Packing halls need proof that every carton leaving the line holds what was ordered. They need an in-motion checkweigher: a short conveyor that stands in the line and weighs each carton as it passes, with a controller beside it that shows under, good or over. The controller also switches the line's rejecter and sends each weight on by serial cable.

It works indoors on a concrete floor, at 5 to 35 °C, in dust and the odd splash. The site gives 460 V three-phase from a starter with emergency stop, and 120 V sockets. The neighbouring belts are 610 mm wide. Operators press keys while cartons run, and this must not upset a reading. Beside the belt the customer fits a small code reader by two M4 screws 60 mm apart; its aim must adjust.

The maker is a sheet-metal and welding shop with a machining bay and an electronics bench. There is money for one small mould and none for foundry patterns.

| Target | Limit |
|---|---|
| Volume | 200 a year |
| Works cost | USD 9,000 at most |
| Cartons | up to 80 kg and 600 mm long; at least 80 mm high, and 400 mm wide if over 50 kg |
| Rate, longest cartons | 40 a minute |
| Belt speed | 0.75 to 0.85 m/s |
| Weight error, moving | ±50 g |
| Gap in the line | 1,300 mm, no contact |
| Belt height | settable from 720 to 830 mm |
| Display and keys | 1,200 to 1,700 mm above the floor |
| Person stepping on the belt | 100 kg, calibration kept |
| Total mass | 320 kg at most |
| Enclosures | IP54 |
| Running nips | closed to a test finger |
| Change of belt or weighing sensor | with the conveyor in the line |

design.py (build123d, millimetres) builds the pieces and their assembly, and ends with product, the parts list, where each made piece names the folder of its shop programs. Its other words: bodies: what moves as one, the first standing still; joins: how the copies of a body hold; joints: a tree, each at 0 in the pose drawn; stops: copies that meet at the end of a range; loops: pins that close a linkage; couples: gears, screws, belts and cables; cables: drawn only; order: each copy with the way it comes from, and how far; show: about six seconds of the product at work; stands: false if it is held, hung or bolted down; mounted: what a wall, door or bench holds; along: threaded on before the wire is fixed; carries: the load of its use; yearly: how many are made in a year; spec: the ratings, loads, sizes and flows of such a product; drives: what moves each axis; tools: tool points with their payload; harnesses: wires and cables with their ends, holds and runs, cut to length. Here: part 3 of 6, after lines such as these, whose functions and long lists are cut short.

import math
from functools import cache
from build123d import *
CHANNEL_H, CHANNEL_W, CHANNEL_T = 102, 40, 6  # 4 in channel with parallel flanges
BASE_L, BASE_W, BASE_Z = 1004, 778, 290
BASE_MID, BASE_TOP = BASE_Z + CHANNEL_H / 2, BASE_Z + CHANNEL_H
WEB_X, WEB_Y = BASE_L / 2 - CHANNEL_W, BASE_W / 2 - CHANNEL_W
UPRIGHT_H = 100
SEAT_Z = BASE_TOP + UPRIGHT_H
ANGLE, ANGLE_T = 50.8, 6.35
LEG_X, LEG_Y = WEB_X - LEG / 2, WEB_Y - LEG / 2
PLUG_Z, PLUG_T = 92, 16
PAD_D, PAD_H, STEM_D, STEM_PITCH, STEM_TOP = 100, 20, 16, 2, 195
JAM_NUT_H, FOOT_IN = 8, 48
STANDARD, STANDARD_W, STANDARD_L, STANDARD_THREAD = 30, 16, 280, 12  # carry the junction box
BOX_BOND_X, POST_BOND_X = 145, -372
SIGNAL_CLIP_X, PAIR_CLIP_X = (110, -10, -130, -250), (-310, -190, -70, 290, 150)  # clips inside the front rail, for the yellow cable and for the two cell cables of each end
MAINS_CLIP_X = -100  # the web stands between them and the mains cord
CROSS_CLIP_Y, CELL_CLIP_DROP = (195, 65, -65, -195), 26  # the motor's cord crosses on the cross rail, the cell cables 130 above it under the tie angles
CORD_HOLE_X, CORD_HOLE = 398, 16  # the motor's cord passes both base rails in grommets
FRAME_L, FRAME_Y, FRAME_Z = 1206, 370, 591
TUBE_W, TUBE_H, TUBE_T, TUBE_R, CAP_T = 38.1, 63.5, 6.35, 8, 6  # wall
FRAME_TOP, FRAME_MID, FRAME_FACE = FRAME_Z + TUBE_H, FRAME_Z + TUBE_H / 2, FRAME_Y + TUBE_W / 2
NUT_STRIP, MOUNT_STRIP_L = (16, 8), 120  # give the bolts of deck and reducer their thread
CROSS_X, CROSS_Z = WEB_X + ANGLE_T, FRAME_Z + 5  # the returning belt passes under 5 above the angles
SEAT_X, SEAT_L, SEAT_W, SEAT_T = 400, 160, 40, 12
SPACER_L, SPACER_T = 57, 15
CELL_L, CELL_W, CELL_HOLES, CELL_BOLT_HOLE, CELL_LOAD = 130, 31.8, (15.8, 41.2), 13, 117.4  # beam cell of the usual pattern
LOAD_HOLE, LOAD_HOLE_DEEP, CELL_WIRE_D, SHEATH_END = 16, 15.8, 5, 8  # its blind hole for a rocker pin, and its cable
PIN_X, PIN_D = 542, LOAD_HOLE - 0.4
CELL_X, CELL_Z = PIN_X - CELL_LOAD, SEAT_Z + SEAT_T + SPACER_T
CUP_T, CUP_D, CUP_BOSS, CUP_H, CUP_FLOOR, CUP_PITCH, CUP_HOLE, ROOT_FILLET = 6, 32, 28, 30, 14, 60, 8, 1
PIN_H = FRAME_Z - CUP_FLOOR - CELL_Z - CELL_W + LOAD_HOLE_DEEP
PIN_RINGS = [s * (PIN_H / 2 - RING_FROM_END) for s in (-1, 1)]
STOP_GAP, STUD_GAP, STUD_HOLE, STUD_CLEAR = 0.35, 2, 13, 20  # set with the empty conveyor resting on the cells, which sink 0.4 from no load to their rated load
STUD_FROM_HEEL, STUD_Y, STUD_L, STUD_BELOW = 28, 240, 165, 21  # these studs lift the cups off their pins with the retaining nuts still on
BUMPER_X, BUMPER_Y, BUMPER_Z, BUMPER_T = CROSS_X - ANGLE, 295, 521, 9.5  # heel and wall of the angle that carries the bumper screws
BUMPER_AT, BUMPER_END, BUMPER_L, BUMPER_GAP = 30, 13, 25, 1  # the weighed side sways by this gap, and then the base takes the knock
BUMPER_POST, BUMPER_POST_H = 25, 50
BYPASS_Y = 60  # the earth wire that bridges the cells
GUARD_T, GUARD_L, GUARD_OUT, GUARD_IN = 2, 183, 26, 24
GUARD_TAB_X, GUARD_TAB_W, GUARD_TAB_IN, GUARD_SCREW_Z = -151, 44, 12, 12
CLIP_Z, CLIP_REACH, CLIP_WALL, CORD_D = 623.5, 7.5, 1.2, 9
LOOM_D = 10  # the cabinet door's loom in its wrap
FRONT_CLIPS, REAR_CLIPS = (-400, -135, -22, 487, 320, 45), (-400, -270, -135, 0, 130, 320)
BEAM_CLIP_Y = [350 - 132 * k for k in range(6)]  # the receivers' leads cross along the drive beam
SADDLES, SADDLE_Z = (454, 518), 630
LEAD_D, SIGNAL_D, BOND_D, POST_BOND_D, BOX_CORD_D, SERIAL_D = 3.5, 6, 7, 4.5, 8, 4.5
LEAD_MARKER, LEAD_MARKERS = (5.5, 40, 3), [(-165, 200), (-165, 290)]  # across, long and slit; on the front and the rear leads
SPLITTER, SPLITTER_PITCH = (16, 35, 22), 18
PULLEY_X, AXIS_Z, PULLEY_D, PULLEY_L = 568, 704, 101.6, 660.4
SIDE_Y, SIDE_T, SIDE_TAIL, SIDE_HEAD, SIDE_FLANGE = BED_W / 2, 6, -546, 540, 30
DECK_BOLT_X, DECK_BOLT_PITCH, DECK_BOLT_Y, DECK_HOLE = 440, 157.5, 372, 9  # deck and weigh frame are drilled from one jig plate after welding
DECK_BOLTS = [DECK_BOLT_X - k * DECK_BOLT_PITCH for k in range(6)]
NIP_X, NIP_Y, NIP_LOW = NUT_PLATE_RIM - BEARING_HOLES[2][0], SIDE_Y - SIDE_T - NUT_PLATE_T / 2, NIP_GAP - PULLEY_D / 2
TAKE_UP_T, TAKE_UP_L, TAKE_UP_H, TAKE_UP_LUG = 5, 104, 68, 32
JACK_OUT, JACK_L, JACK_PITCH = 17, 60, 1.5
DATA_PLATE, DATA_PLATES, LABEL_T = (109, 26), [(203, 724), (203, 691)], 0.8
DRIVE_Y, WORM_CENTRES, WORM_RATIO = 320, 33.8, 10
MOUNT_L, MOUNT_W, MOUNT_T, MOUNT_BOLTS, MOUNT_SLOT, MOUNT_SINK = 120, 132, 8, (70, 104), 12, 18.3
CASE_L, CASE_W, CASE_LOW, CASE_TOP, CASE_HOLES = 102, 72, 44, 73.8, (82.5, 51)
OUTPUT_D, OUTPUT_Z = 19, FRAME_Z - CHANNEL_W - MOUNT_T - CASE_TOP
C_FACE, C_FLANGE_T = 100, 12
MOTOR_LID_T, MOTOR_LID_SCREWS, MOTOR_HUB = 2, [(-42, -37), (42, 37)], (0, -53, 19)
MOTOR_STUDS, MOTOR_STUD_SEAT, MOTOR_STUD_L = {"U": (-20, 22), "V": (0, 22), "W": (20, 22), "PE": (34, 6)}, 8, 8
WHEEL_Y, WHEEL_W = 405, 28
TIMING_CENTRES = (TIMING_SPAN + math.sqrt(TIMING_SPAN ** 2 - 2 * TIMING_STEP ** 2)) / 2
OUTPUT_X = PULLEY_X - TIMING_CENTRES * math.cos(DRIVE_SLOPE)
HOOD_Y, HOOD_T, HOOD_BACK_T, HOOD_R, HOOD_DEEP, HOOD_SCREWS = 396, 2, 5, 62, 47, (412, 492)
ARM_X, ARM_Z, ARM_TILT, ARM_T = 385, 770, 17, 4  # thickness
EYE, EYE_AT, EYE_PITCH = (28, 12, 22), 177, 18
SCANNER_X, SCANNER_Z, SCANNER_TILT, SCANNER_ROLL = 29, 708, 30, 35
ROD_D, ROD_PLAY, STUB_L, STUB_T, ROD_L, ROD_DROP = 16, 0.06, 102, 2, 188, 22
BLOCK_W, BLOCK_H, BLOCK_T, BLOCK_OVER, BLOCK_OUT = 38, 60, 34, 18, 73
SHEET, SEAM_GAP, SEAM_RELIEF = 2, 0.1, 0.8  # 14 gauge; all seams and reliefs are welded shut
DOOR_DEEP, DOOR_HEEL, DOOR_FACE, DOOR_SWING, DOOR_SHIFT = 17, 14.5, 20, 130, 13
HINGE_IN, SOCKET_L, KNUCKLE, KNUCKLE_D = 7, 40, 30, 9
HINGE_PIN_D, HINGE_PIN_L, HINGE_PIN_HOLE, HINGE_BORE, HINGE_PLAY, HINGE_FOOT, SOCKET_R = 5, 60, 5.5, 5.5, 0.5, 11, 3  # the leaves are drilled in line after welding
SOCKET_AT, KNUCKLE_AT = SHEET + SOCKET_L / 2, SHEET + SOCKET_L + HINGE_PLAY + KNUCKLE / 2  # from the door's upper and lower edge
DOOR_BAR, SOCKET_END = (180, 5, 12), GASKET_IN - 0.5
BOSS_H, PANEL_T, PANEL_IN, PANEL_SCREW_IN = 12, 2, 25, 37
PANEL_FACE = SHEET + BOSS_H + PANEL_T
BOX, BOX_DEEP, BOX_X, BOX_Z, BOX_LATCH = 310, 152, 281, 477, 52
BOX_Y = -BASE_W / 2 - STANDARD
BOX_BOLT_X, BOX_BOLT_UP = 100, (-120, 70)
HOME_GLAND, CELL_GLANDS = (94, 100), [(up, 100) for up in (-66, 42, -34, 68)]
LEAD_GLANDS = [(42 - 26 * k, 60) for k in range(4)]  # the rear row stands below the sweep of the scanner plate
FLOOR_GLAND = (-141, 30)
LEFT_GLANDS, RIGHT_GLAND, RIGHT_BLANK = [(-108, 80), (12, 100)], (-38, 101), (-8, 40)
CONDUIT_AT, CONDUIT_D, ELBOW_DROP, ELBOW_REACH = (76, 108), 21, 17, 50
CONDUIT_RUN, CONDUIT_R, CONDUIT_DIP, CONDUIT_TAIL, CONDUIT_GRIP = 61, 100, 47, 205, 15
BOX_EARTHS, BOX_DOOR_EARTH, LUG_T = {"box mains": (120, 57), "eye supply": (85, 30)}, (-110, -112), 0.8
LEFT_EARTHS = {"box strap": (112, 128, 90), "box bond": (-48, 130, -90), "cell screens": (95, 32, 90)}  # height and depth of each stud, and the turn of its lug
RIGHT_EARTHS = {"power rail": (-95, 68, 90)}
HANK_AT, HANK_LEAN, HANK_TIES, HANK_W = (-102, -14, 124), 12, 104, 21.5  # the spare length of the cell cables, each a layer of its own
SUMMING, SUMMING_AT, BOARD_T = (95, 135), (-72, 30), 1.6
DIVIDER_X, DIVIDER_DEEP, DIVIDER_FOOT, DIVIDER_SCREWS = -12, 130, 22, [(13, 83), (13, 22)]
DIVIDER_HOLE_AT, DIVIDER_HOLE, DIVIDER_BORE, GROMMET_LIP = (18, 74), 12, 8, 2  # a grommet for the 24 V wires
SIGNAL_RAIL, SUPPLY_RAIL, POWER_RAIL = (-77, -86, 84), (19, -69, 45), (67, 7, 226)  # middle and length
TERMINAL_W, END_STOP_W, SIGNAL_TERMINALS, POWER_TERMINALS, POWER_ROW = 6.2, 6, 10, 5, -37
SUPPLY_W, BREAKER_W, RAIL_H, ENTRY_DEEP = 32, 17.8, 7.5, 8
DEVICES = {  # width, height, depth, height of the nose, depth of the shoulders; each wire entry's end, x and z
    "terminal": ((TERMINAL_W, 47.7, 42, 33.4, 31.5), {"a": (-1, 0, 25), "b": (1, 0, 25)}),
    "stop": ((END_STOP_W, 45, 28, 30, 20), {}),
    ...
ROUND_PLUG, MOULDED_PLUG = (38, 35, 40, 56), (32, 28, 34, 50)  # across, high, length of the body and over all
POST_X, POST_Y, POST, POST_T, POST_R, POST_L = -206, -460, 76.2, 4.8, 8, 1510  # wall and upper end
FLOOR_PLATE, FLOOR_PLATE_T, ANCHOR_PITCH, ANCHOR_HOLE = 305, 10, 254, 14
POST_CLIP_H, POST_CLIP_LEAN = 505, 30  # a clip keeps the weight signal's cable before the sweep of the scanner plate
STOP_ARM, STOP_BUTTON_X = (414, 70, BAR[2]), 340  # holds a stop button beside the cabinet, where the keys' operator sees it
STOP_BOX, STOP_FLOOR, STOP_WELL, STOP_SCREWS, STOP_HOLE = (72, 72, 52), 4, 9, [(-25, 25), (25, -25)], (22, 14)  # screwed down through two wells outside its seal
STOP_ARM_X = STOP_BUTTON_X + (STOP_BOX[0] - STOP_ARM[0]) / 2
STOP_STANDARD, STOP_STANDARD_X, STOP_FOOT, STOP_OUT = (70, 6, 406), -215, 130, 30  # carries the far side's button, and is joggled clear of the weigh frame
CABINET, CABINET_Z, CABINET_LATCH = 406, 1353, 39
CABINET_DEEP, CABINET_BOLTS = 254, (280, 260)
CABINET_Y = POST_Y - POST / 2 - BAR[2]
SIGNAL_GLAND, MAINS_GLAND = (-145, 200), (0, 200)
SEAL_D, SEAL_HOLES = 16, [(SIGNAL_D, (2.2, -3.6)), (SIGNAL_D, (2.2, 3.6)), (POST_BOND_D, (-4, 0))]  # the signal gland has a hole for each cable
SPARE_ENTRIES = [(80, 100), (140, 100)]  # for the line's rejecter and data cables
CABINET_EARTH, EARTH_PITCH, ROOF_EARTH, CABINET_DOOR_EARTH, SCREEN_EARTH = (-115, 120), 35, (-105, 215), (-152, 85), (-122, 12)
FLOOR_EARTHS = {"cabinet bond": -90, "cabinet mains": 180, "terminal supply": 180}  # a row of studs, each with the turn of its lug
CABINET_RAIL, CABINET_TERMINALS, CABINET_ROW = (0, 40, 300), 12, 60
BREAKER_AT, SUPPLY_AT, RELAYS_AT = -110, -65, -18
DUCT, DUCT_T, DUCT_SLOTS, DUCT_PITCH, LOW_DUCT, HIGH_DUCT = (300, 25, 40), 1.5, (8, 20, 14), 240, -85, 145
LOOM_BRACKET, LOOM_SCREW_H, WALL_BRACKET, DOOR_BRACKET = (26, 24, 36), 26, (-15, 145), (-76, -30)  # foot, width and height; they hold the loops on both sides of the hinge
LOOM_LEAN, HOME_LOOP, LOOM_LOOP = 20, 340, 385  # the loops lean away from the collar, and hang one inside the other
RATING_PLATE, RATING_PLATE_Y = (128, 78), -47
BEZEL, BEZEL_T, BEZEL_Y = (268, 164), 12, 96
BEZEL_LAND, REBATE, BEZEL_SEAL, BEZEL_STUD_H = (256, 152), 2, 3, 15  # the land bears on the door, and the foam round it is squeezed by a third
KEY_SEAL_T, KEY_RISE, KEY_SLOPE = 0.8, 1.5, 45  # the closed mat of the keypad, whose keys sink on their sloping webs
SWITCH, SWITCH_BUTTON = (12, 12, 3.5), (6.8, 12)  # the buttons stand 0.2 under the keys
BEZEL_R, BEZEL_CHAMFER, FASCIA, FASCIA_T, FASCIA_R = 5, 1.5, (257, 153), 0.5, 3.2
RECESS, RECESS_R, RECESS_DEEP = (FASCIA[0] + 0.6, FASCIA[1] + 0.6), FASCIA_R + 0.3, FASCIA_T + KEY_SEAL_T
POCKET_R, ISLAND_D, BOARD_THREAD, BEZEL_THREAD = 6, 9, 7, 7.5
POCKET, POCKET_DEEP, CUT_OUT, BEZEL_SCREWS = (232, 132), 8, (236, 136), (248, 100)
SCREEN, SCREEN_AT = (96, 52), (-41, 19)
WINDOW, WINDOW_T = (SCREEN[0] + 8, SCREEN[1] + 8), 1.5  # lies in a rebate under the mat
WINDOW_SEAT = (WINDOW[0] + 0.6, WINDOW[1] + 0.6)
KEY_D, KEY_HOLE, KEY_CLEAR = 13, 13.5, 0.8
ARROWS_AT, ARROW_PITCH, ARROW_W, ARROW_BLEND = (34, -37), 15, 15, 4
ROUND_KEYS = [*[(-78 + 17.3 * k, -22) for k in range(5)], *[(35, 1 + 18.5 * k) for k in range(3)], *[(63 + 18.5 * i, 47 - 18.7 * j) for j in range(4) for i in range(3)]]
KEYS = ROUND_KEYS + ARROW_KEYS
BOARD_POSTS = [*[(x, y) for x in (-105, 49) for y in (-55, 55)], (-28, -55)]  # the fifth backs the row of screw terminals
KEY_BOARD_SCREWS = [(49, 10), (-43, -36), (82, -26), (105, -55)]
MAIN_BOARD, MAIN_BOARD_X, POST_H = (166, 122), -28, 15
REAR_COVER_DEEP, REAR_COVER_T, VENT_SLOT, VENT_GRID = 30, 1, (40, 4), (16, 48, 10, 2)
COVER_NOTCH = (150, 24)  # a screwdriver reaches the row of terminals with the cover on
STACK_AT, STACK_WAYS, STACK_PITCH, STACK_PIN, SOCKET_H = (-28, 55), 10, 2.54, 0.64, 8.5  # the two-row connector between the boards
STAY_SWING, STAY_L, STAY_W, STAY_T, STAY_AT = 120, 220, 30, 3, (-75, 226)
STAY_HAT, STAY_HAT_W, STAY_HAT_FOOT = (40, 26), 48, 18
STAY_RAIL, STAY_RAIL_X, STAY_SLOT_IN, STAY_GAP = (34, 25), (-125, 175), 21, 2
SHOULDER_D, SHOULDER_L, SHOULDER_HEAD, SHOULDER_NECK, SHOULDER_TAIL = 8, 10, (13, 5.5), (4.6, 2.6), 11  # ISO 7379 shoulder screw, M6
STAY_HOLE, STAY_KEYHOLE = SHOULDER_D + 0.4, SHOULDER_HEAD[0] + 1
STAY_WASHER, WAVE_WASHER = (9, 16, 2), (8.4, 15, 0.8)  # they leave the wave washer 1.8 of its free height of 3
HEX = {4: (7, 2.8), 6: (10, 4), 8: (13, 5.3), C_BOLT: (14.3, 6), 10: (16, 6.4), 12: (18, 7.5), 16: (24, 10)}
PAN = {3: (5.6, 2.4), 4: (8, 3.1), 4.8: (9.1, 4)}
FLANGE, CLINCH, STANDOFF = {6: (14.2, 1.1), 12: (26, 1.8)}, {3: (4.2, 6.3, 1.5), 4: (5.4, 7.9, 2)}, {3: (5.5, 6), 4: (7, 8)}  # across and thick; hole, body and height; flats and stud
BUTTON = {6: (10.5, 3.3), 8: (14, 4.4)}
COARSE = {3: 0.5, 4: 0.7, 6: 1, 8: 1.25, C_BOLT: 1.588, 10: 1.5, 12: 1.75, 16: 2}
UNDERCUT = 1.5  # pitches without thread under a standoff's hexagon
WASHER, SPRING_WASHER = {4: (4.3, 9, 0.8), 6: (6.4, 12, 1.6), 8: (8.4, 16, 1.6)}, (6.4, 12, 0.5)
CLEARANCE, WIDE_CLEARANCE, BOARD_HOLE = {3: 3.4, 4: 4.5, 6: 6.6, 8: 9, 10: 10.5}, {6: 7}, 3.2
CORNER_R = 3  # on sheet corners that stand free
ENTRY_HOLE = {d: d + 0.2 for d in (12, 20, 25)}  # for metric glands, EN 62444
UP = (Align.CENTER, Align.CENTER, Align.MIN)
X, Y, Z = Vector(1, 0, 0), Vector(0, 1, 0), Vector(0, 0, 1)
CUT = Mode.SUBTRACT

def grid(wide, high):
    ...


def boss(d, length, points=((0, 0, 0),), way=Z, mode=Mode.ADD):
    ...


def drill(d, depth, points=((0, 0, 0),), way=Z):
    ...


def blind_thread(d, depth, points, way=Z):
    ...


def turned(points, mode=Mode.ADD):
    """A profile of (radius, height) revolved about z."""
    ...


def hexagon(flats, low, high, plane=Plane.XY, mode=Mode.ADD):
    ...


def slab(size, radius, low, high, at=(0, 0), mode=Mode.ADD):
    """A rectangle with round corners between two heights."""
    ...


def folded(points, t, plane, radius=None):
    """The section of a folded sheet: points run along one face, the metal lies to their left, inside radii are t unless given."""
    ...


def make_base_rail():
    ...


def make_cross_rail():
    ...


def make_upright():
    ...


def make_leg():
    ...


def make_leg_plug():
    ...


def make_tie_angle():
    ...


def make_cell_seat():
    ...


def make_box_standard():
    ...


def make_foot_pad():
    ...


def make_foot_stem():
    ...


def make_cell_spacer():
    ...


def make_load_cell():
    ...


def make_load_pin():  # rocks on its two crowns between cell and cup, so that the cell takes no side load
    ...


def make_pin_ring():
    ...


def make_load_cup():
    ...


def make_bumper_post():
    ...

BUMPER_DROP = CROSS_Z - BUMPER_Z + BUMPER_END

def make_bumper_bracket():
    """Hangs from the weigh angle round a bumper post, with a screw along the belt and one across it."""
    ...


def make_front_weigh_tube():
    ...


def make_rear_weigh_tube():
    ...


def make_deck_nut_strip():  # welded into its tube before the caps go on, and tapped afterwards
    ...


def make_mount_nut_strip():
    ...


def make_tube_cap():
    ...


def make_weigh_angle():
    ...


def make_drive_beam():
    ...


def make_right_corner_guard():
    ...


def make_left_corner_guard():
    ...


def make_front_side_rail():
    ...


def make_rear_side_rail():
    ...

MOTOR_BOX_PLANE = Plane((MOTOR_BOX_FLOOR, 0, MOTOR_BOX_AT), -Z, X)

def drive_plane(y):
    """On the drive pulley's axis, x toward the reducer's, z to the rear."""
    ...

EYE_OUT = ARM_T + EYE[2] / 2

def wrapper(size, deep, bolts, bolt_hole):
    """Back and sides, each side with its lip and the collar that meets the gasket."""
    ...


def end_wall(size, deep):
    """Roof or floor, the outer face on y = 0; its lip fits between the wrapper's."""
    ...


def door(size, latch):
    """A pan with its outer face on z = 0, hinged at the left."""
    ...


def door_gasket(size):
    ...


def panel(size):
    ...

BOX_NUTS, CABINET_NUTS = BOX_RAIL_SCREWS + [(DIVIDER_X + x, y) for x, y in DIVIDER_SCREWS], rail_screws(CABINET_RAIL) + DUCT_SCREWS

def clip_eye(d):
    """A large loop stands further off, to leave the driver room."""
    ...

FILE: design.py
def make_stop_arm():
    with BuildPart() as arm:
        slab(STOP_ARM, 5, 0, STOP_ARM[2])
        drill(4, STOP_ARM[2], [(STOP_BUTTON_X - STOP_ARM_X + x, y) for x, y in STOP_SCREWS])  # M4
    return arm.part


def make_stop_standard():
    """Its foot lies on y = 0, against the base rail's flanges."""
    wide, t, high = STOP_STANDARD
    with BuildPart() as standard:
        extrude(folded([(STOP_OUT, high), (STOP_OUT, STOP_FOOT + STOP_OUT), (0, STOP_FOOT), (0, 0)], t, Plane.YZ), wide / 2, both=True)
        drill(4, t, [(-x, STOP_OUT + t, high - STOP_BOX[1] / 2 + y) for x, y in STOP_SCREWS], -Y)  # M4
    return standard.part


@cache
def make_stop_box():
    deep = STOP_BOX[2]
    with BuildPart() as box:
        slab(STOP_BOX, 6, 0, deep)
        drill(CLEARANCE[4], deep, STOP_SCREWS)
        drill(STOP_WELL, deep, [(*p, STOP_FLOOR) for p in STOP_SCREWS])
        drill(*STOP_HOLE, [(0, 0, deep)], -Z)
    return box.part


@cache
def make_stop_button():
    with BuildPart() as button:
        turned([(0, -12), (11, -12), (11, 0), (15, 0), (15, 8), (20, 12), (20, 20), (14, 26), (0, 26)])
    return button.part


def make_cabinet_wrapper():
    with BuildPart() as shell:
        wrapper(CABINET, CABINET_DEEP, grid(*CABINET_BOLTS), CLEARANCE[8])
    return shell.part


def make_cabinet_roof():
    with BuildPart() as roof:
        end_wall(CABINET, CABINET_DEEP)
    return roof.part


def make_cabinet_floor():
    with BuildPart() as floor:
        end_wall(CABINET, CABINET_DEEP)
        drill(ENTRY_HOLE[25], SHEET, [(-x, 0, z) for x, z in (SIGNAL_GLAND, MAINS_GLAND)], -Y)
        drill(ENTRY_HOLE[20], SHEET, [(-x, 0, z) for x, z in SPARE_ENTRIES], -Y)
    return floor.part


def make_cabinet_door():
    with BuildPart() as pan:
        door(CABINET, CABINET_LATCH)
        slab(CUT_OUT, 3, -SHEET, 0, (0, BEZEL_Y), CUT)
        drill(CLEARANCE[4], SHEET, [(x, BEZEL_Y + y) for x, y in grid(*BEZEL_SCREWS)], -Z)
    return pan.part


def slider_x(swing):
    """Where the stay's slider stands across the door, when that is open by swing."""
    hinge = Vector(HINGE_IN - CABINET / 2, CABINET_DEEP + DOOR_FACE - HINGE_IN)
    pivot = (Vector(*STAY_AT) - hinge).rotate(Axis.Z, -swing)
    return hinge.X + pivot.X + math.sqrt(STAY_L ** 2 - (HINGE_IN - SHEET - STAY_SLOT_IN - pivot.Y) ** 2)


def make_stay_rail():
    """Stands on z = 0 with its back on y = 0; it also stiffens the door."""
    (wide, high), (left, right) = STAY_RAIL, STAY_RAIL_X
    stop, keyhole = slider_x(STAY_SWING) + (STAY_HOLE - SHOULDER_D) / 2, slider_x(0) + DOOR_SHIFT
    with BuildPart() as rail:
        extrude(folded([(0, high), (0, 0), (wide, 0)], STAY_T, Plane.YZ.offset(left)), right - left)
        with BuildSketch():
            with Locations(((stop + keyhole) / 2, STAY_SLOT_IN)):
                SlotCenterToCenter(keyhole - stop, STAY_HOLE)
            with Locations((keyhole, STAY_SLOT_IN)):
                Circle(STAY_KEYHOLE / 2)  # passes the slider's head only while the hinge pins are out
        extrude(amount=STAY_T, mode=CUT)
    return rail.part


def make_stay_bracket():
    (wide, high), toe = STAY_HAT, STAY_HAT[0] / 2 + STAY_HAT_FOOT
    side = [(toe, STAY_T), (wide / 2, STAY_T), (wide / 2, high)]
    with BuildPart() as bracket:
        extrude(folded(side + [(-x, z) for x, z in side[::-1]], STAY_T, Plane.XZ), STAY_HAT_W / 2, both=True)
        drill(WASHER[6][0], high)
    return bracket.part


def make_stay_link():
    with BuildPart() as link:
        with BuildSketch():
            with Locations((STAY_L / 2, 0)):
                SlotCenterToCenter(STAY_L, STAY_W)
        extrude(amount=STAY_T)
        drill(STAY_HOLE, STAY_T)
        drill(WASHER[6][0], STAY_T, [(STAY_L, 0)])
    return link.part


def make_cabinet_gasket():
    with BuildPart() as gasket:
        door_gasket(CABINET)
    return gasket.part


def make_cabinet_panel():
    with BuildPart() as plate:
        panel(CABINET)
        drill(CLINCH[4][0], PANEL_T, CABINET_NUTS)
    return plate.part


def make_rating_plate():
    with BuildPart() as plate:
        slab(RATING_PLATE, 3, 0, LABEL_T)
    return plate.part


def make_bezel():
    islands = BOARD_POSTS + KEY_BOARD_SCREWS
    with BuildPart() as bezel:
        slab(BEZEL_LAND, FASCIA_R, 0, REBATE)
        slab(BEZEL, BEZEL_R, REBATE, BEZEL_T)
        chamfer(bezel.edges().group_by(Axis.Z)[-1], BEZEL_CHAMFER)
        slab(RECESS, RECESS_R, BEZEL_T - RECESS_DEEP, BEZEL_T, mode=CUT)
        slab(POCKET, POCKET_R, 0, POCKET_DEEP, mode=CUT)
        boss(ISLAND_D, POCKET_DEEP, islands)
        blind_thread(3, BOARD_THREAD, islands)  # M3
        blind_thread(4, BEZEL_THREAD, grid(*BEZEL_SCREWS))  # M4
        slab(SCREEN, RECESS_R, 0, BEZEL_T, SCREEN_AT, CUT)
        slab(WINDOW_SEAT, RECESS_R, BEZEL_T - RECESS_DEEP - WINDOW_T, BEZEL_T, SCREEN_AT, CUT)
        drill(KEY_HOLE, BEZEL_T, KEYS)  # the keys sink into these
    return bezel.part


def key_outlines(grown=0):
    """The round keys, and the one cross that holds the four arrows and the enter key."""
    with BuildSketch() as keys:
        with Locations(ARROWS_AT):
            for turn in (0, 90):
                SlotCenterToCenter(2 * ARROW_PITCH, ARROW_W + 2 * grown, rotation=turn)
        fillet(keys.vertices().sort_by_distance(ARROWS_AT)[:4], ARROW_BLEND - grown)
        with Locations(*ROUND_KEYS):
            Circle(KEY_D / 2 + grown)
    return keys.sketch


def make_fascia():  # bonded on the mat, which it shields between the keys
    with BuildPart() as fascia:
        slab(FASCIA, FASCIA_R, 0, FASCIA_T)
        slab(SCREEN, 2, 0, FASCIA_T, SCREEN_AT, CUT)
        extrude(key_outlines(KEY_CLEAR), FASCIA_T, mode=CUT)
    return fascia.part


def make_display_window():
    with BuildPart() as window:
        slab(WINDOW, FASCIA_R, 0, WINDOW_T)
    return window.part


def make_bezel_gasket():
    with BuildPart() as gasket:
        slab(BEZEL, BEZEL_R, 0, BEZEL_SEAL)
        slab(BEZEL_LAND, FASCIA_R, 0, BEZEL_SEAL, mode=CUT)
    return gasket.part


def make_key_seal():  # a membrane with no hole at any key, bonded to the bezel round each of them and to the window's rim
    keys = key_outlines()
    with BuildPart() as seal:
        slab(FASCIA, FASCIA_R, 0, KEY_SEAL_T)
        slab(SCREEN, RECESS_R, 0, KEY_SEAL_T, SCREEN_AT, CUT)
        extrude(Pos(0, 0, KEY_SEAL_T) * keys, KEY_RISE, taper=KEY_SLOPE)
        extrude(keys, KEY_RISE, taper=KEY_SLOPE, mode=CUT)
    return seal.part


def make_key_board():
    with BuildPart() as board:
        slab((POCKET[0] - 4, POCKET[1] - 4), 5, 0, BOARD_T)
        drill(BOARD_HOLE, BOARD_T, BOARD_POSTS + KEY_BOARD_SCREWS)
    return board.part


def make_main_board():
    with BuildPart() as board:
        slab(MAIN_BOARD, 2, 0, BOARD_T)
        drill(BOARD_HOLE, BOARD_T, [(x - MAIN_BOARD_X, -y) for x, y in BOARD_POSTS])
    return board.part


def make_terminal_cover():
    t = REAR_COVER_T
    side = [(CUT_OUT[0] / 2, REAR_COVER_DEEP), (CUT_OUT[0] / 2, t), (BEZEL[0] / 2, t)]
    with BuildPart() as cover:
        extrude(folded(side[::-1] + [(-x, z) for x, z in side], t, Plane.XZ), CUT_OUT[1] / 2, both=True)
        drill(CLEARANCE[4], t, grid(*BEZEL_SCREWS))
        with BuildSketch(Plane.XY.offset(REAR_COVER_DEEP)):
            with Locations((0, -COVER_NOTCH[1] / 2)), GridLocations(*VENT_GRID):
                SlotOverall(*VENT_SLOT, rotation=90)
            with Locations((MAIN_BOARD_X, CUT_OUT[1] / 2)):
                RectangleRounded(COVER_NOTCH[0], 2 * COVER_NOTCH[1], CORNER_R)
        extrude(amount=-t, mode=CUT)
    return cover.part


def make_display():
    with BuildPart() as display:
        Box(SCREEN[0] + 8, SCREEN[1] + 6, POCKET_DEEP - 0.5, align=UP)
    return display.part


def stack_pins(length, mode):
    with GridLocations(STACK_PITCH, STACK_PITCH, STACK_WAYS, 2):
        Box(STACK_PIN, STACK_PIN, length, align=UP, mode=mode)


def make_board_socket():
    with BuildPart() as socket:
        Box(STACK_WAYS * STACK_PITCH, 2 * STACK_PITCH, SOCKET_H, align=UP)
        with Locations((0, 0, 1.5)):
            stack_pins(SOCKET_H, CUT)
    return socket.part


def make_board_header():
    with BuildPart() as header:
        Box(STACK_WAYS * STACK_PITCH, 2 * STACK_PITCH, POST_H - SOCKET_H - 0.5, align=UP)
        stack_pins(POST_H - 3, Mode.ADD)
    return header.part


@cache
def make_push_key():  # without its solder legs
    with BuildPart() as key:
        Box(*SWITCH, align=UP)
        boss(*SWITCH_BUTTON)
    return key.part


# ======== Fasteners: a screw bears on z = 0 with its shank toward -z; nuts and washers stand on z = 0
def shank(d, length):
    turned([(0, -length), (d / 2 - 0.5, -length), (d / 2, 0.5 - length), (d / 2, 0), (0, 0)])


def hex_head(flats, high):
    hexagon(flats, 0, high)
    edge = 0.06 * flats
    turned([(0, 0), (flats / 2 - 0.05, 0), (0.58 * flats, edge), (0.58 * flats, high - edge), (flats / 2 - 0.05, high), (0, high)], Mode.INTERSECT)


@cache
def make_hex_bolt(d, length):
    with BuildPart() as bolt:
        hex_head(*HEX[d])
        shank(d, length)
    return bolt.part


@cache
def make_flange_bolt(d, length):
    with BuildPart() as bolt:
        hex_head(HEX[d][0], 1.1 * d)
        boss(*FLANGE[d])
        shank(d, length)
    return bolt.part


@cache
def make_button_screw(d, length):
    across, high = BUTTON[d]
    with BuildPart() as screw:
        turned([(0, 0), (across / 2, 0), (across / 2, 0.15 * high), (0.4 * across, 0.6 * high), (0.25 * across, high), (0, high)])
        hexagon(0.6 * d, high / 3, high, mode=CUT)
        shank(d, length)
    return screw.part

@cache
def make_pan_screw(d, length):
    across, high = PAN[d]
    with BuildPart() as screw:
        turned([(0, 0), (across / 2, 0), (across / 2, 0.45 * high), (0.3 * across, high), (0, high)])
        with Locations(Pos(0, 0, high), Pos(0, 0, high) * Rot(0, 0, 90)):
            Box(0.9 * d, 0.2 * d, high, mode=CUT)
        shank(d, length)
    return screw.part


@cache
def make_countersunk_screw(d, length):
    with BuildPart() as screw:
        turned([(0, -0.62 * d), (d / 2, -0.62 * d), (1.12 * d, 0), (0, 0)])
        shank(d, length)
        hexagon(0.6 * d, -0.44 * d, 0, mode=CUT)
    return screw.part


@cache
def make_shoulder_screw():
    (across, high), (neck, neck_l) = SHOULDER_HEAD, SHOULDER_NECK
    with BuildPart() as screw:
        shank(6, SHOULDER_TAIL)
        turned([(neck / 2, -neck_l), (3, -neck_l), (3, 0), (neck / 2, 0)], CUT)
        boss(SHOULDER_D, SHOULDER_L)
        boss(across, high, [(0, 0, SHOULDER_L)])
        chamfer(screw.edges().sort_by(Axis.Z)[-1], 0.5)
        hexagon(4, SHOULDER_L + 0.4 * high, SHOULDER_L + high, mode=CUT)
    return screw.part


@cache
def make_set_screw(d, length):
    with BuildPart() as screw:
        shank(d, length)
        hexagon(d / 2, -0.4 * length, 0, mode=CUT)
    return screw.part


def make_stud(d, length):
    with BuildPart() as stud:
        shank(d, length)
    return stud.part


@cache
def make_nut(d, high, collar=0):
    with BuildPart() as nut:
        hex_head(HEX[d][0], high)
        if collar:
            boss(1.3 * d, high + collar)
        drill(d, high + collar)
    return nut.part


@cache
def make_flange_nut(d, high):  # without the teeth or the pinched thread that lock it
    with BuildPart() as nut:
        hex_head(HEX[d][0], high)
        boss(*FLANGE[d])
        drill(d, high)
    return nut.part


@cache
def make_clinch_nut(d):
    hole, body, high = CLINCH[d]
    with BuildPart() as nut:
        turned([(d / 2, -0.9), (hole / 2, -0.9), (hole / 2, 0), (body / 2, 0), (body / 2, high), (d / 2, high)])
    return nut.part


@cache
def make_washer(bore, outside, t):
    with BuildPart() as washer:
        boss(outside, t)
        drill(bore, t)
    return washer.part


def make_wave_washer(high):
    """Three waves, pressed down to the fitted height."""
    bore, outside, t = WAVE_WASHER
    turns, wave = [math.radians(a) for a in range(0, 360, 10)], (high - t) / 2
    rims = [Edge.make_spline([(d / 2 * math.cos(a), d / 2 * math.sin(a), wave + wave * math.cos(3 * a)) for a in turns], periodic=True) for d in (bore, outside)]
    with BuildPart() as washer:
        extrude(Face.make_surface_from_curves(*rims), t, dir=Z)
    return washer.part


@cache
def make_standoff(d, high):
    (flats, stud), pitch = STANDOFF[d], COARSE[d]
    with BuildPart() as standoff:
        Cylinder(0.59 * flats, high, align=UP)
        chamfer(standoff.edges().filter_by(GeomType.CIRCLE), 0.08 * flats)
        hexagon(flats, 0, high, Plane.XY.rotated((0, 0, 30)), Mode.INTERSECT)
        drill(d, stud, [(0, 0, high)], -Z)
        boss(d - 1.3 * pitch, UNDERCUT * pitch, way=-Z)
        boss(d, stud - UNDERCUT * pitch, [(0, 0, -stud)])
        chamfer(standoff.edges().group_by(Axis.Z)[0], 0.6 * pitch)
    return standoff.part


@cache
def make_anchor():  # a concrete screw on a wide washer, drawn down to the floor
    with BuildPart() as anchor:
        boss(10, FLOOR_PLATE_T, way=-Z)
        boss(34, 3)
        hexagon(13, 3, 9)
    return anchor.part


# ======== Places
def frame(origin, x_way, z_way):
    return Plane(origin, x_way, z_way).location


def corners(x, y, z):
    """Front left, rear left, front right, rear right; x points to the nearer end of the conveyor."""
    return [frame((sx * x, sy * y, z), X * sx, Z) for sx in (-1, 1) for sy in (-1, 1)]


def on_wall(enclosure, point, way):
    return enclosure * frame(point, Z, way)


def clip_at(point, eye, face):
    """A clip whose screw stands at the point of a face, with its eye to one side."""
    return frame(point, eye.cross(face), face)


def row(rail, middle, count):
    return [rail * Pos(middle + (k - (count - 1) / 2) * TERMINAL_W, 0) for k in range(count)]


def row_ends(rail, middle, wide):
    return [rail * Pos(middle + s * (wide + END_STOP_W) / 2, 0) for s in (-1, 1)]


def spot(place, x=0, y=0, z=0):
    return [round(v, 3) for v in (place * Pos(x, y, z)).position]


def heading(place, way=Z):
    return [round(v, 4) for v in (place * Pos(way)).position - place.position]


FLIP, ABOUT = Rot(180, 0, 0), Rot(0, 0, 180)
INSIDE = Pos(0, 0, -SHEET) * FLIP
FEET = [Pos(x, y) for x, y in grid(2 * LEG_X, 2 * LEG_Y)]
CELLS = corners(CELL_X, FRAME_Y, CELL_Z)
PINS = [at * Pos(CELL_LOAD, 0, CELL_W - LOAD_HOLE_DEEP + PIN_H / 2) for at in CELLS]
CUPS = [at * FLIP for at in corners(PIN_X, FRAME_Y, FRAME_Z)]
STUDS = corners(CROSS_X - STUD_FROM_HEEL, STUD_Y, 0)
BUMPERS = [Pos(x, y) * Rot(0, 0, turn) for (x, y), turn in zip(grid(2 * BUMPER_X, 2 * BUMPER_Y), (180, 90, -90, 0))]
BUMPER_SCREWS = [at * frame(leg * BUMPER_AT + Z * BUMPER_Z, Z, -way) for at in BUMPERS for leg, way in ((X, Y), (Y, X))]
TUBE_ENDS = corners(FRAME_L / 2, FRAME_Y, FRAME_Z)
DECK_BOLT_AT = [Pos(x, s * DECK_BOLT_Y, FRAME_TOP + SIDE_T) for s in (-1, 1) for x in DECK_BOLTS]
RAIL_ENDS = [frame((sx * PULLEY_X, sy * SIDE_Y, AXIS_Z), X * sx, Y * sy) for sx in (1, -1) for sy in (-1, 1)]
BEARINGS = RAIL_ENDS[:2] + [at * Pos(0, 0, TAKE_UP_T) for at in RAIL_ENDS[2:]]
PULLEYS = [drive_plane(0).location, frame((-PULLEY_X, 0, AXIS_Z), X, Y)]
NIPS = [frame((s * PULLEY_X, 0, AXIS_Z), X * -s, Y * s) for s in (1, -1)]
NIP_GUARDS = [at * frame((NIP_X, 0, 0), -Z, X) for at in NIPS]
JACKS = [frame((0, s * (SIDE_Y + JACK_OUT), AXIS_Z), Y, X) for s in (-1, 1)]
OUTPUT = PULLEYS[0] * Pos(TIMING_CENTRES, 0)
WHEELS = [at * Pos(0, 0, WHEEL_Y) for at in (PULLEYS[0], OUTPUT)]
REDUCER = Pos(OUTPUT_X, DRIVE_Y, OUTPUT_Z)
MOTOR = REDUCER * frame((-C_FACE, 0, WORM_CENTRES), Y, X)
IN_MOTOR = MOTOR * MOTOR_BOX_PLANE.location
MOTOR_GLAND_AT, MOTOR_LUGS = IN_MOTOR * frame(MOTOR_HUB, X, -Y), {name: IN_MOTOR * frame((*p, MOTOR_STUD_SEAT), -Y, Z) for name, p in MOTOR_STUDS.items()}
MOUNT_BOLT_AT = [REDUCER * Pos(x, y, CASE_TOP) * FLIP for x, y in grid(*MOUNT_BOLTS)]
HOOD = drive_plane(HOOD_Y).location
RIGHT_ARM, LEFT_ARM = [frame((s * ARM_X, -SIDE_Y, ARM_Z), X, -Y) * Rot(0, 0, s * ARM_TILT) for s in (1, -1)]
ARMS = [(RIGHT_ARM, 1), (LEFT_ARM, -1), (ABOUT * RIGHT_ARM, 1), (ABOUT * LEFT_ARM, -1)]
EYES = [at * Pos(hand * EYE_AT, -ARM_T, EYE_OUT) for at, hand in ARMS]
LEAD_CLIPS = [clip_at((x, s * FRAME_FACE, CLIP_Z), Z, Y * s) for s, places in ((-1, FRONT_CLIPS), (1, REAR_CLIPS)) for x in places]
CELL_CLIPS = [clip_at((s * WEB_X, y, SEAT_Z - CELL_CLIP_DROP), -Z, X * -s) for s in (-1, 1) for y in CROSS_CLIP_Y]
PAIR_CLIPS = [clip_at((x, -WEB_Y, BASE_MID), Z, Y) for x in PAIR_CLIP_X]
BEAM_CLIPS = [clip_at((OUTPUT_X - CHANNEL_H / 2, y, FRAME_Z - CHANNEL_W / 2), -Z, -X) for y in BEAM_CLIP_Y]
POST_FOOT = Pos(POST_X, POST_Y, FLOOR_PLATE_T)
CABLE_CLIPS = [clip_at((x, -WEB_Y, BASE_MID), -Z, Y) for x in SIGNAL_CLIP_X] + [POST_FOOT * clip_at((POST / 2, 0, POST_CLIP_H), Z.rotate(Axis.X, -POST_CLIP_LEAN), X)]
MAINS_CLIP = clip_at((MAINS_CLIP_X, -WEB_Y - CHANNEL_T, BASE_MID), Z, -Y)
CORD_CLIPS = [clip_at((WEB_X, -y, BASE_MID), -Z, -X) for y in CROSS_CLIP_Y] + [clip_at((PAIR_CLIP_X[-1], WEB_Y + CHANNEL_T, BASE_MID), Z, Y)]
CORD_GROMMETS = [frame((CORD_HOLE_X, s * WEB_Y, BASE_MID), X, Y * s) for s in (-1, 1)]
LEAD_Z, LEAD_Y = CLIP_Z + clip_eye(LEAD_D)[0], FRAME_FACE + clip_eye(LEAD_D)[1]
MARKERS = [Pos(x, s * LEAD_Y, LEAD_Z) for s in (-1, 1) for x in LEAD_MARKERS[s > 0]]
SADDLE_AT = [frame((x, -FRAME_FACE, SADDLE_Z), X, -Y) for x in SADDLES]
SCANNER = frame((SCANNER_X, -SIDE_Y, SCANNER_Z), X, -Y)
CROSS_BLOCK = SCANNER * Pos(0, 0, BLOCK_OUT) * Rot(0, 0, SCANNER_TILT)
ROD = CROSS_BLOCK * Pos(0, -ROD_DROP, BLOCK_T / 2) * Rot(-90 - SCANNER_ROLL, 0, 0)

IN_BOX = frame((BOX_X, BOX_Y, BOX_Z), X, -Y)
IN_CABINET = frame((POST_X, CABINET_Y, CABINET_Z), X, -Y)
ENCLOSURES = [(IN_BOX, BOX), (IN_CABINET, CABINET)]
BOX_DOOR, CABINET_DOOR = IN_BOX * Pos(0, 0, BOX_DEEP + DOOR_FACE), IN_CABINET * Pos(0, 0, CABINET_DEEP + DOOR_FACE)
HINGES, HINGE_SOCKETS, HINGE_PINS = [[at * Pos(HINGE_IN - size / 2, s * (size / 2 - inward), -HINGE_IN) for at, size in ((BOX_DOOR, BOX), (CABINET_DOOR, CABINET)) for s in (-1, 1)]
                                     for inward in (KNUCKLE_AT, SOCKET_AT, HINGE_PIN_L / 2)]
DOOR_BARS = [at * Pos(SOCKET_END + (DOOR_BAR[0] - size) / 2, s * ((size - DOOR_BAR[1]) / 2 - SHEET), -DOOR_DEEP)
             for at, size, s in ((BOX_DOOR, BOX, -1), (BOX_DOOR, BOX, 1), (CABINET_DOOR, CABINET, 1))]  # the stay's rail stiffens the cabinet door's lower edge
LATCHES = [BOX_DOOR * Pos(BOX / 2 - BOX_LATCH, 0), CABINET_DOOR * Pos(CABINET / 2 - CABINET_LATCH, 0)]
STAY_BRACKET = IN_CABINET * frame((STAY_AT[0], SHEET - CABINET / 2, STAY_AT[1]), X, Y)
STAY_PIVOT, SHIM = STAY_BRACKET * Pos(0, 0, STAY_HAT[1]), WASHER[8][2]
STAY = STAY_PIVOT * Pos(0, 0, SHIM) * Rot(0, 0, -math.degrees(math.acos((slider_x(0) - STAY_AT[0]) / STAY_L)))
SLIDER, WAVE_Z = STAY * Pos(STAY_L, 0, STAY_T), 2 * SHIM + STAY_T + STAY_WASHER[2]
BOX_PANEL, CABINET_PANEL = IN_BOX * Pos(0, 0, PANEL_FACE), IN_CABINET * Pos(0, 0, PANEL_FACE)
ON_SIGNAL_RAIL, ON_POWER_RAIL = [BOX_PANEL * Pos(*rail[:2]) * Rot(0, 0, 90) for rail in (SIGNAL_RAIL, POWER_RAIL)]
ON_SUPPLY_RAIL, ON_CABINET_RAIL = BOX_PANEL * Pos(*SUPPLY_RAIL[:2]), CABINET_PANEL * Pos(*CABINET_RAIL[:2])
SIGNAL_BLOCKS, POWER_BLOCKS = row(ON_SIGNAL_RAIL, 0, SIGNAL_TERMINALS), row(ON_POWER_RAIL, POWER_ROW, POWER_TERMINALS)
CABINET_BLOCKS, RELAYS = row(ON_CABINET_RAIL, CABINET_ROW, CABINET_TERMINALS), row(ON_CABINET_RAIL, RELAYS_AT, 2)
BREAKER, TERMINAL_SUPPLY = ON_CABINET_RAIL * Pos(BREAKER_AT, 0), ON_CABINET_RAIL * Pos(SUPPLY_AT, 0)
END_STOPS = [*row_ends(ON_SIGNAL_RAIL, 0, SIGNAL_TERMINALS * TERMINAL_W), *row_ends(ON_POWER_RAIL, POWER_ROW, POWER_TERMINALS * TERMINAL_W), *row_ends(ON_SUPPLY_RAIL, 0, SUPPLY_W),
             *row_ends(BREAKER, 0, BREAKER_W), *row_ends(TERMINAL_SUPPLY, 0, SUPPLY_W), *row_ends(ON_CABINET_RAIL, RELAYS_AT, 2 * TERMINAL_W),
             *row_ends(ON_CABINET_RAIL, CABINET_ROW, CABINET_TERMINALS * TERMINAL_W)]
TERMINAL_TOP = RAIL_H + DEVICES["terminal"][0][2]
SUMMING_BOARD = BOX_PANEL * Pos(*SUMMING_AT, POST_H)
HANK = IN_BOX * Pos(*HANK_AT) * Rot(0, 0, -HANK_LEAN)
DUCTS = [CABINET_PANEL * Pos(0, y) for y in (LOW_DUCT, HIGH_DUCT)]
LOOM_BRACKETS = [on_wall(IN_CABINET, (SHEET - CABINET / 2, *WALL_BRACKET), X), CABINET_DOOR * frame((*DOOR_BRACKET, -SHEET), -X, -Z)]  # x points to the hinge
HOME_CLAMPS, LOOM_CLAMPS = [[at * clip_at((x, 0, LOOM_SCREW_H), Z.rotate(Axis.X, s * LOOM_LEAN), face) for at, s in zip(LOOM_BRACKETS, (1, -1))] for x, face in ((SHEET, X), (0, -X))]
CLIPS = {"Lead clip": (LEAD_D, LEAD_CLIPS), "Beam clip": (2 * LEAD_D, BEAM_CLIPS), "Cell clip": (CELL_WIRE_D, CELL_CLIPS), "Pair clip": (2 * CELL_WIRE_D, PAIR_CLIPS),
         "Cable clip": (SIGNAL_D, CABLE_CLIPS), "Mains clip": (BOX_CORD_D, [MAINS_CLIP]), "Cord clip": (CORD_D, CORD_CLIPS)}
CLAMPS = {"Home clamp": (SIGNAL_D, HOME_CLAMPS), "Loom clamp": (LOOM_D, LOOM_CLAMPS)}
DIVIDER_GROMMET = on_wall(BOX_PANEL, (DIVIDER_X, *DIVIDER_HOLE_AT), X)
BOX_MOUNTS = [*[IN_BOX * frame((DIVIDER_X, up, deep), Y, -X) for up, deep in ((75, 60), (-20, 60), (-25, 90))],
              IN_BOX * frame((-45, SHEET - BOX / 2, 88), X, Y), IN_BOX * frame((SHEET - BOX / 2, -75, FLOOR_GLAND[1]), Y, X)]
CABINET_MOUNTS = [*[IN_CABINET * frame((SHEET - CABINET / 2, up, deep), Y, X) for up, deep in ((-85, 236), (10, 236), (75, 115))],
                  *[IN_CABINET * frame((x, SHEET - CABINET / 2, deep), along, Y) for x, deep, along in ((-55, 160, X), (50, 100, Z), (0, 85, Z))],
                  CABINET_PANEL * Pos(-50, -135)]
SIGNAL_GLAND_AT = [on_wall(IN_BOX, (-BOX / 2, *HOME_GLAND), -X), on_wall(IN_BOX, (FLOOR_GLAND[0], -BOX / 2, FLOOR_GLAND[1]), -Y)]
CELL_GLAND_AT, LEAD_GLAND_AT = [[on_wall(IN_BOX, (-BOX / 2, *p), -X) for p in places] for places in (CELL_GLANDS, LEAD_GLANDS)]
CORD_GLAND_AT = [on_wall(IN_BOX, (-BOX / 2, *p), -X) for p in LEFT_GLANDS] + [on_wall(IN_BOX, (BOX / 2, *RIGHT_GLAND), X)]
BLANKS = [on_wall(IN_BOX, (BOX / 2, *RIGHT_BLANK), X)] + [on_wall(IN_CABINET, (x, -CABINET / 2, z), -Y) for x, z in SPARE_ENTRIES]
CABINET_GLAND_AT = [on_wall(IN_CABINET, (x, -CABINET / 2, z), -Y) for x, z in (SIGNAL_GLAND, MAINS_GLAND)]
SEAL_HOLE_AT = [CABINET_GLAND_AT[0] * Pos(*at) for _, at in SEAL_HOLES]
ELBOW = IN_BOX * frame((CONDUIT_AT[0], -BOX / 2, CONDUIT_AT[1]), X, -Y)
CONDUIT = Pos(*spot(ELBOW, ELBOW_REACH - CONDUIT_GRIP, 0, ELBOW_DROP))
EARTHS = {  # one conductor to a stud, IEC 60204-1; its lug points along x
    **{name: on_wall(IN_BOX, (x, SHEET - BOX / 2, deep), Y) * Rot(0, 0, -90) for name, (x, deep) in BOX_EARTHS.items()},
    "box door": BOX_DOOR * Pos(*BOX_DOOR_EARTH) * INSIDE * Rot(0, 0, -90),
    **{name: on_wall(IN_BOX, (s * (SHEET - BOX / 2), up, deep), X * s) * Rot(0, 0, turn) for s, wall in ((1, LEFT_EARTHS), (-1, RIGHT_EARTHS)) for name, (up, deep, turn) in wall.items()},
    **{name: on_wall(IN_CABINET, (CABINET_EARTH[0] + k * EARTH_PITCH, SHEET - CABINET / 2, CABINET_EARTH[1]), Y) * Rot(0, 0, turn) for k, (name, turn) in enumerate(FLOOR_EARTHS.items())},
    "cabinet strap": on_wall(IN_CABINET, (ROOF_EARTH[0], CABINET / 2 - SHEET, ROOF_EARTH[1]), -Y) * Rot(0, 0, 90),
    "cabinet door": CABINET_DOOR * Pos(*CABINET_DOOR_EARTH) * INSIDE * Rot(0, 0, -90),
    "home screen": CABINET_DOOR * Pos(*SCREEN_EARTH) * INSIDE,
    "base to box": frame((BOX_BOND_X, -WEB_Y - CHANNEL_T, BASE_MID), -X, -Y),
    "base to cabinet": frame((POST_BOND_X, -WEB_Y, BASE_MID), Z, Y),
    "fixed side": frame((CROSS_X - STUD_FROM_HEEL, BYPASS_Y, SEAT_Z), Y, Z),
    "weighed side": frame((CROSS_X - STUD_FROM_HEEL, BYPASS_Y, CROSS_Z), Y, -Z),
}
LUGS = {name: at * Pos(0, 0, 1) for name, at in EARTHS.items()}
PLUGS = [Pos(190, -566, BOX_Z + BOX / 2 + ROUND_PLUG[1] / 2) * Rot(0, 0, -130), Pos(50, -10, MOULDED_PLUG[1] / 2)]
KEEPER = Pos(110, -535, 770) * Rot(0, 0, 12)
TERMINAL = CABINET_DOOR * Pos(0, BEZEL_Y)
BEHIND_KEYS = TERMINAL * Pos(0, 0, -BOARD_T)
MAIN_BOARD_AT = BEHIND_KEYS * Pos(MAIN_BOARD_X, 0, -POST_H) * FLIP
STACK = BEHIND_KEYS * Pos(*STACK_AT)
REAR_COVER = TERMINAL * INSIDE * Pos(0, 0, BEZEL_STUD_H)
TIES = [Pos(x, y, z) * Rot(0, lean, 0) for x, y, z, lean in ((-209, -603, 631, 12), (-186, -595, 758, 10), (-169, -592, 860, 7), (-161, -593, 950, 2))]
CONNECTORS = [Pos(at) * Rot(0, 0, turn) * Rot(0, lean, 0) for at, turn, lean in (((527, -402, 654), -20, 57), ((-439, -399, 672), 0, -10), ((-439, 399, 672), 0, -10), ((390, 390, 688), 0, 40))]
SPLITTER_AT = Pos(-438, -606, 198) * Rot(0, 56, 0)
LOOP_TIES = [Pos(-359, -423, 366) * Rot(-32, 0, 0), *[Pos(at) * Rot(0, 0, 22) * Rot(0, lean, 0) for at, lean in (((-264, -661, 1027), -100), ((-315, -682, 1030), -68))]]
SIGNAL_PLUGS = [SPLITTER_AT * Pos(0, s * SPLITTER_PITCH / 2) for s in (1, -1)]
ANCHORS = [POST_FOOT * Pos(x, y) for x, y in grid(ANCHOR_PITCH, ANCHOR_PITCH)]  # the front pair takes a push on the keys
STOPS = [IN_CABINET * Pos(STOP_BUTTON_X, 0),
         frame((STOP_STANDARD_X, BASE_W / 2 + STOP_OUT + STOP_STANDARD[1], BASE_Z + STOP_STANDARD[2] - STOP_BOX[1] / 2), -X, Y)]

if __name__ == "__main__":
    assembly = Compound(children=[
        *[frame((0, s * WEB_Y, BASE_MID), Z * -s, X) * make_base_rail() for s in (-1, 1)],  # Base rail
        *[frame((s * WEB_X, 0, BASE_MID), Z, Y * s) * make_cross_rail() for s in (-1, 1)],  # Cross rail
        *[frame((sx * (BASE_L - CHANNEL_H) / 2, sy * WEB_Y, BASE_TOP + UPRIGHT_H / 2), X * sy, Z) * make_upright() for sx in (-1, 1) for sy in (-1, 1)],  # Upright
        *[at * Pos(0, 0, PLUG_Z + PLUG_T) * make_leg() for at in FEET],  # Leg
        *[at * Pos(0, 0, PLUG_Z) * make_leg_plug() for at in FEET],  # Leg plug
        *[frame((s * CROSS_X, 0, SEAT_Z), X * -s, Y * -s) * make_tie_angle() for s in (-1, 1)],  # Tie angle
        *[at * make_cell_seat() for at in corners(SEAT_X, FRAME_Y, SEAT_Z)],  # Cell seat
        *[Pos(BOX_X + s * BOX_BOLT_X, BOX_Y + STANDARD / 2, BASE_Z) * make_box_standard() for s in (-1, 1)],  # Box standard
        Pos(STOP_STANDARD_X, BASE_W / 2, BASE_Z) * make_stop_standard(),  # Stop standard-1
        *[at * make_foot_pad() for at in FEET],  # Foot pad
        *[at * make_foot_stem() for at in FEET],  # Foot stem
        *[at * Pos(0, 0, PLUG_Z) * FLIP * make_nut(STEM_D, JAM_NUT_H) for at in FEET],  # Foot jam nut

        *[at * Pos(0, 0, -SPACER_T) * make_cell_spacer() for at in CELLS],  # Cell spacer
        *[at * make_load_cell() for at in CELLS],  # Load cell
        *[at * Pos(x, 0, SEAT_Z - CELL_Z) * FLIP * make_hex_bolt(12, 75) for at in CELLS for x in CELL_HOLES],  # Cell bolt
        *[at * Pos(x, 0, CELL_W) * make_nut(12, 10.8) for at in CELLS for x in CELL_HOLES],  # Cell nut
        *[at * make_load_pin() for at in PINS],  # Load pin
        *[at * Pos(0, 0, z) * make_pin_ring() for at in PINS for z in PIN_RINGS],  # Pin O-ring
        *[at * Pos(CELL_LOAD, 0, -STOP_GAP - HEX[8][1]) * make_hex_bolt(8, 20) for at in CELLS],  # Overload stop
        *[at * Pos(CELL_LOAD, 0, -SPACER_T) * make_nut(8, 4) for at in CELLS],  # Overload stop nut
        *[at * make_load_cup() for at in CUPS],  # Load cup
        *[at * Pos(s * CUP_PITCH / 2, 0, CUP_T) * make_flange_bolt(6, 12) for at in CUPS for s in (-1, 1)],  # Cup bolt
        *[at * Pos(0, 0, SEAT_Z - STUD_BELOW + STUD_L) * make_stud(12, STUD_L) for at in STUDS],  # Lifting stud
        *[at * side * make_nut(12, 10.8) for side in (Pos(0, 0, SEAT_Z), Pos(0, 0, SEAT_Z - ANGLE_T) * FLIP) for at in STUDS],  # Stud nut
        *[at * Pos(0, 0, CROSS_Z - STUD_GAP) * FLIP * make_flange_nut(12, 13.8) for at in STUDS],  # Lifting nut
        *[at * Pos(0, 0, CROSS_Z + ANGLE_T + STUD_GAP) * make_flange_nut(12, 13.8) for at in STUDS],  # Retaining nut
        *[at * Pos(BUMPER_AT, BUMPER_AT, SEAT_Z) * make_bumper_post() for at in BUMPERS],  # Bumper post
        *[at * Pos(0, 0, CROSS_Z - BUMPER_DROP / 2) * make_bumper_bracket() for at in BUMPERS],  # Bumper bracket
        *[at * Pos(0, 0, BUMPER_L + BUMPER_GAP + BUMPER_POST / 2 - BUMPER_AT) * make_hex_bolt(8, BUMPER_L) for at in BUMPER_SCREWS],  # Bumper screw
        *[at * make_nut(8, 4) for at in BUMPER_SCREWS],  # Bumper lock nut

        Pos(0, -FRAME_Y, FRAME_Z) * make_front_weigh_tube(),  # Front weigh tube-1
        Pos(0, FRAME_Y, FRAME_Z) * make_rear_weigh_tube(),  # Rear weigh tube-1
        *[Pos(0, s * DECK_BOLT_Y, FRAME_TOP - TUBE_T - NUT_STRIP[1]) * make_deck_nut_strip() for s in (-1, 1)],  # Deck nut strip
        *[at * frame((-CAP_T, 0, TUBE_H / 2), Y, X) * make_tube_cap() for at in TUBE_ENDS],  # Tube cap
        *[frame((s * CROSS_X, 0, CROSS_Z), X * -s, Y * s) * make_weigh_angle() for s in (-1, 1)],  # Weigh angle
        frame((OUTPUT_X, 0, FRAME_Z - CHANNEL_W), X, -Y) * make_drive_beam(),  # Drive beam-1
        *[REDUCER * frame((s * MOUNT_BOLTS[0] / 2, 0, CASE_TOP + MOUNT_T + CHANNEL_T), Y, Z) * make_mount_nut_strip() for s in (-1, 1)],  # Mount nut strip
        *[TUBE_ENDS[k] * make_right_corner_guard() for k in (2, 1)],  # Right corner guard
        *[TUBE_ENDS[k] * ABOUT * make_left_corner_guard() for k in (0, 3)],  # Left corner guard
        *[at * Pos(GUARD_TAB_X, 0, -GUARD_T) * FLIP * make_hex_bolt(6, 10) for at in TUBE_ENDS],  # Guard tab screw
        *[at * frame((GUARD_T, 0, GUARD_SCREW_Z), Y, X) * make_button_screw(6, 10) for at in TUBE_ENDS],  # Guard end screw

        Pos(0, -SIDE_Y, FRAME_TOP) * make_front_side_rail(),  # Front side rail-1
        Pos(0, SIDE_Y, FRAME_TOP) * make_rear_side_rail(),  # Rear side rail-1
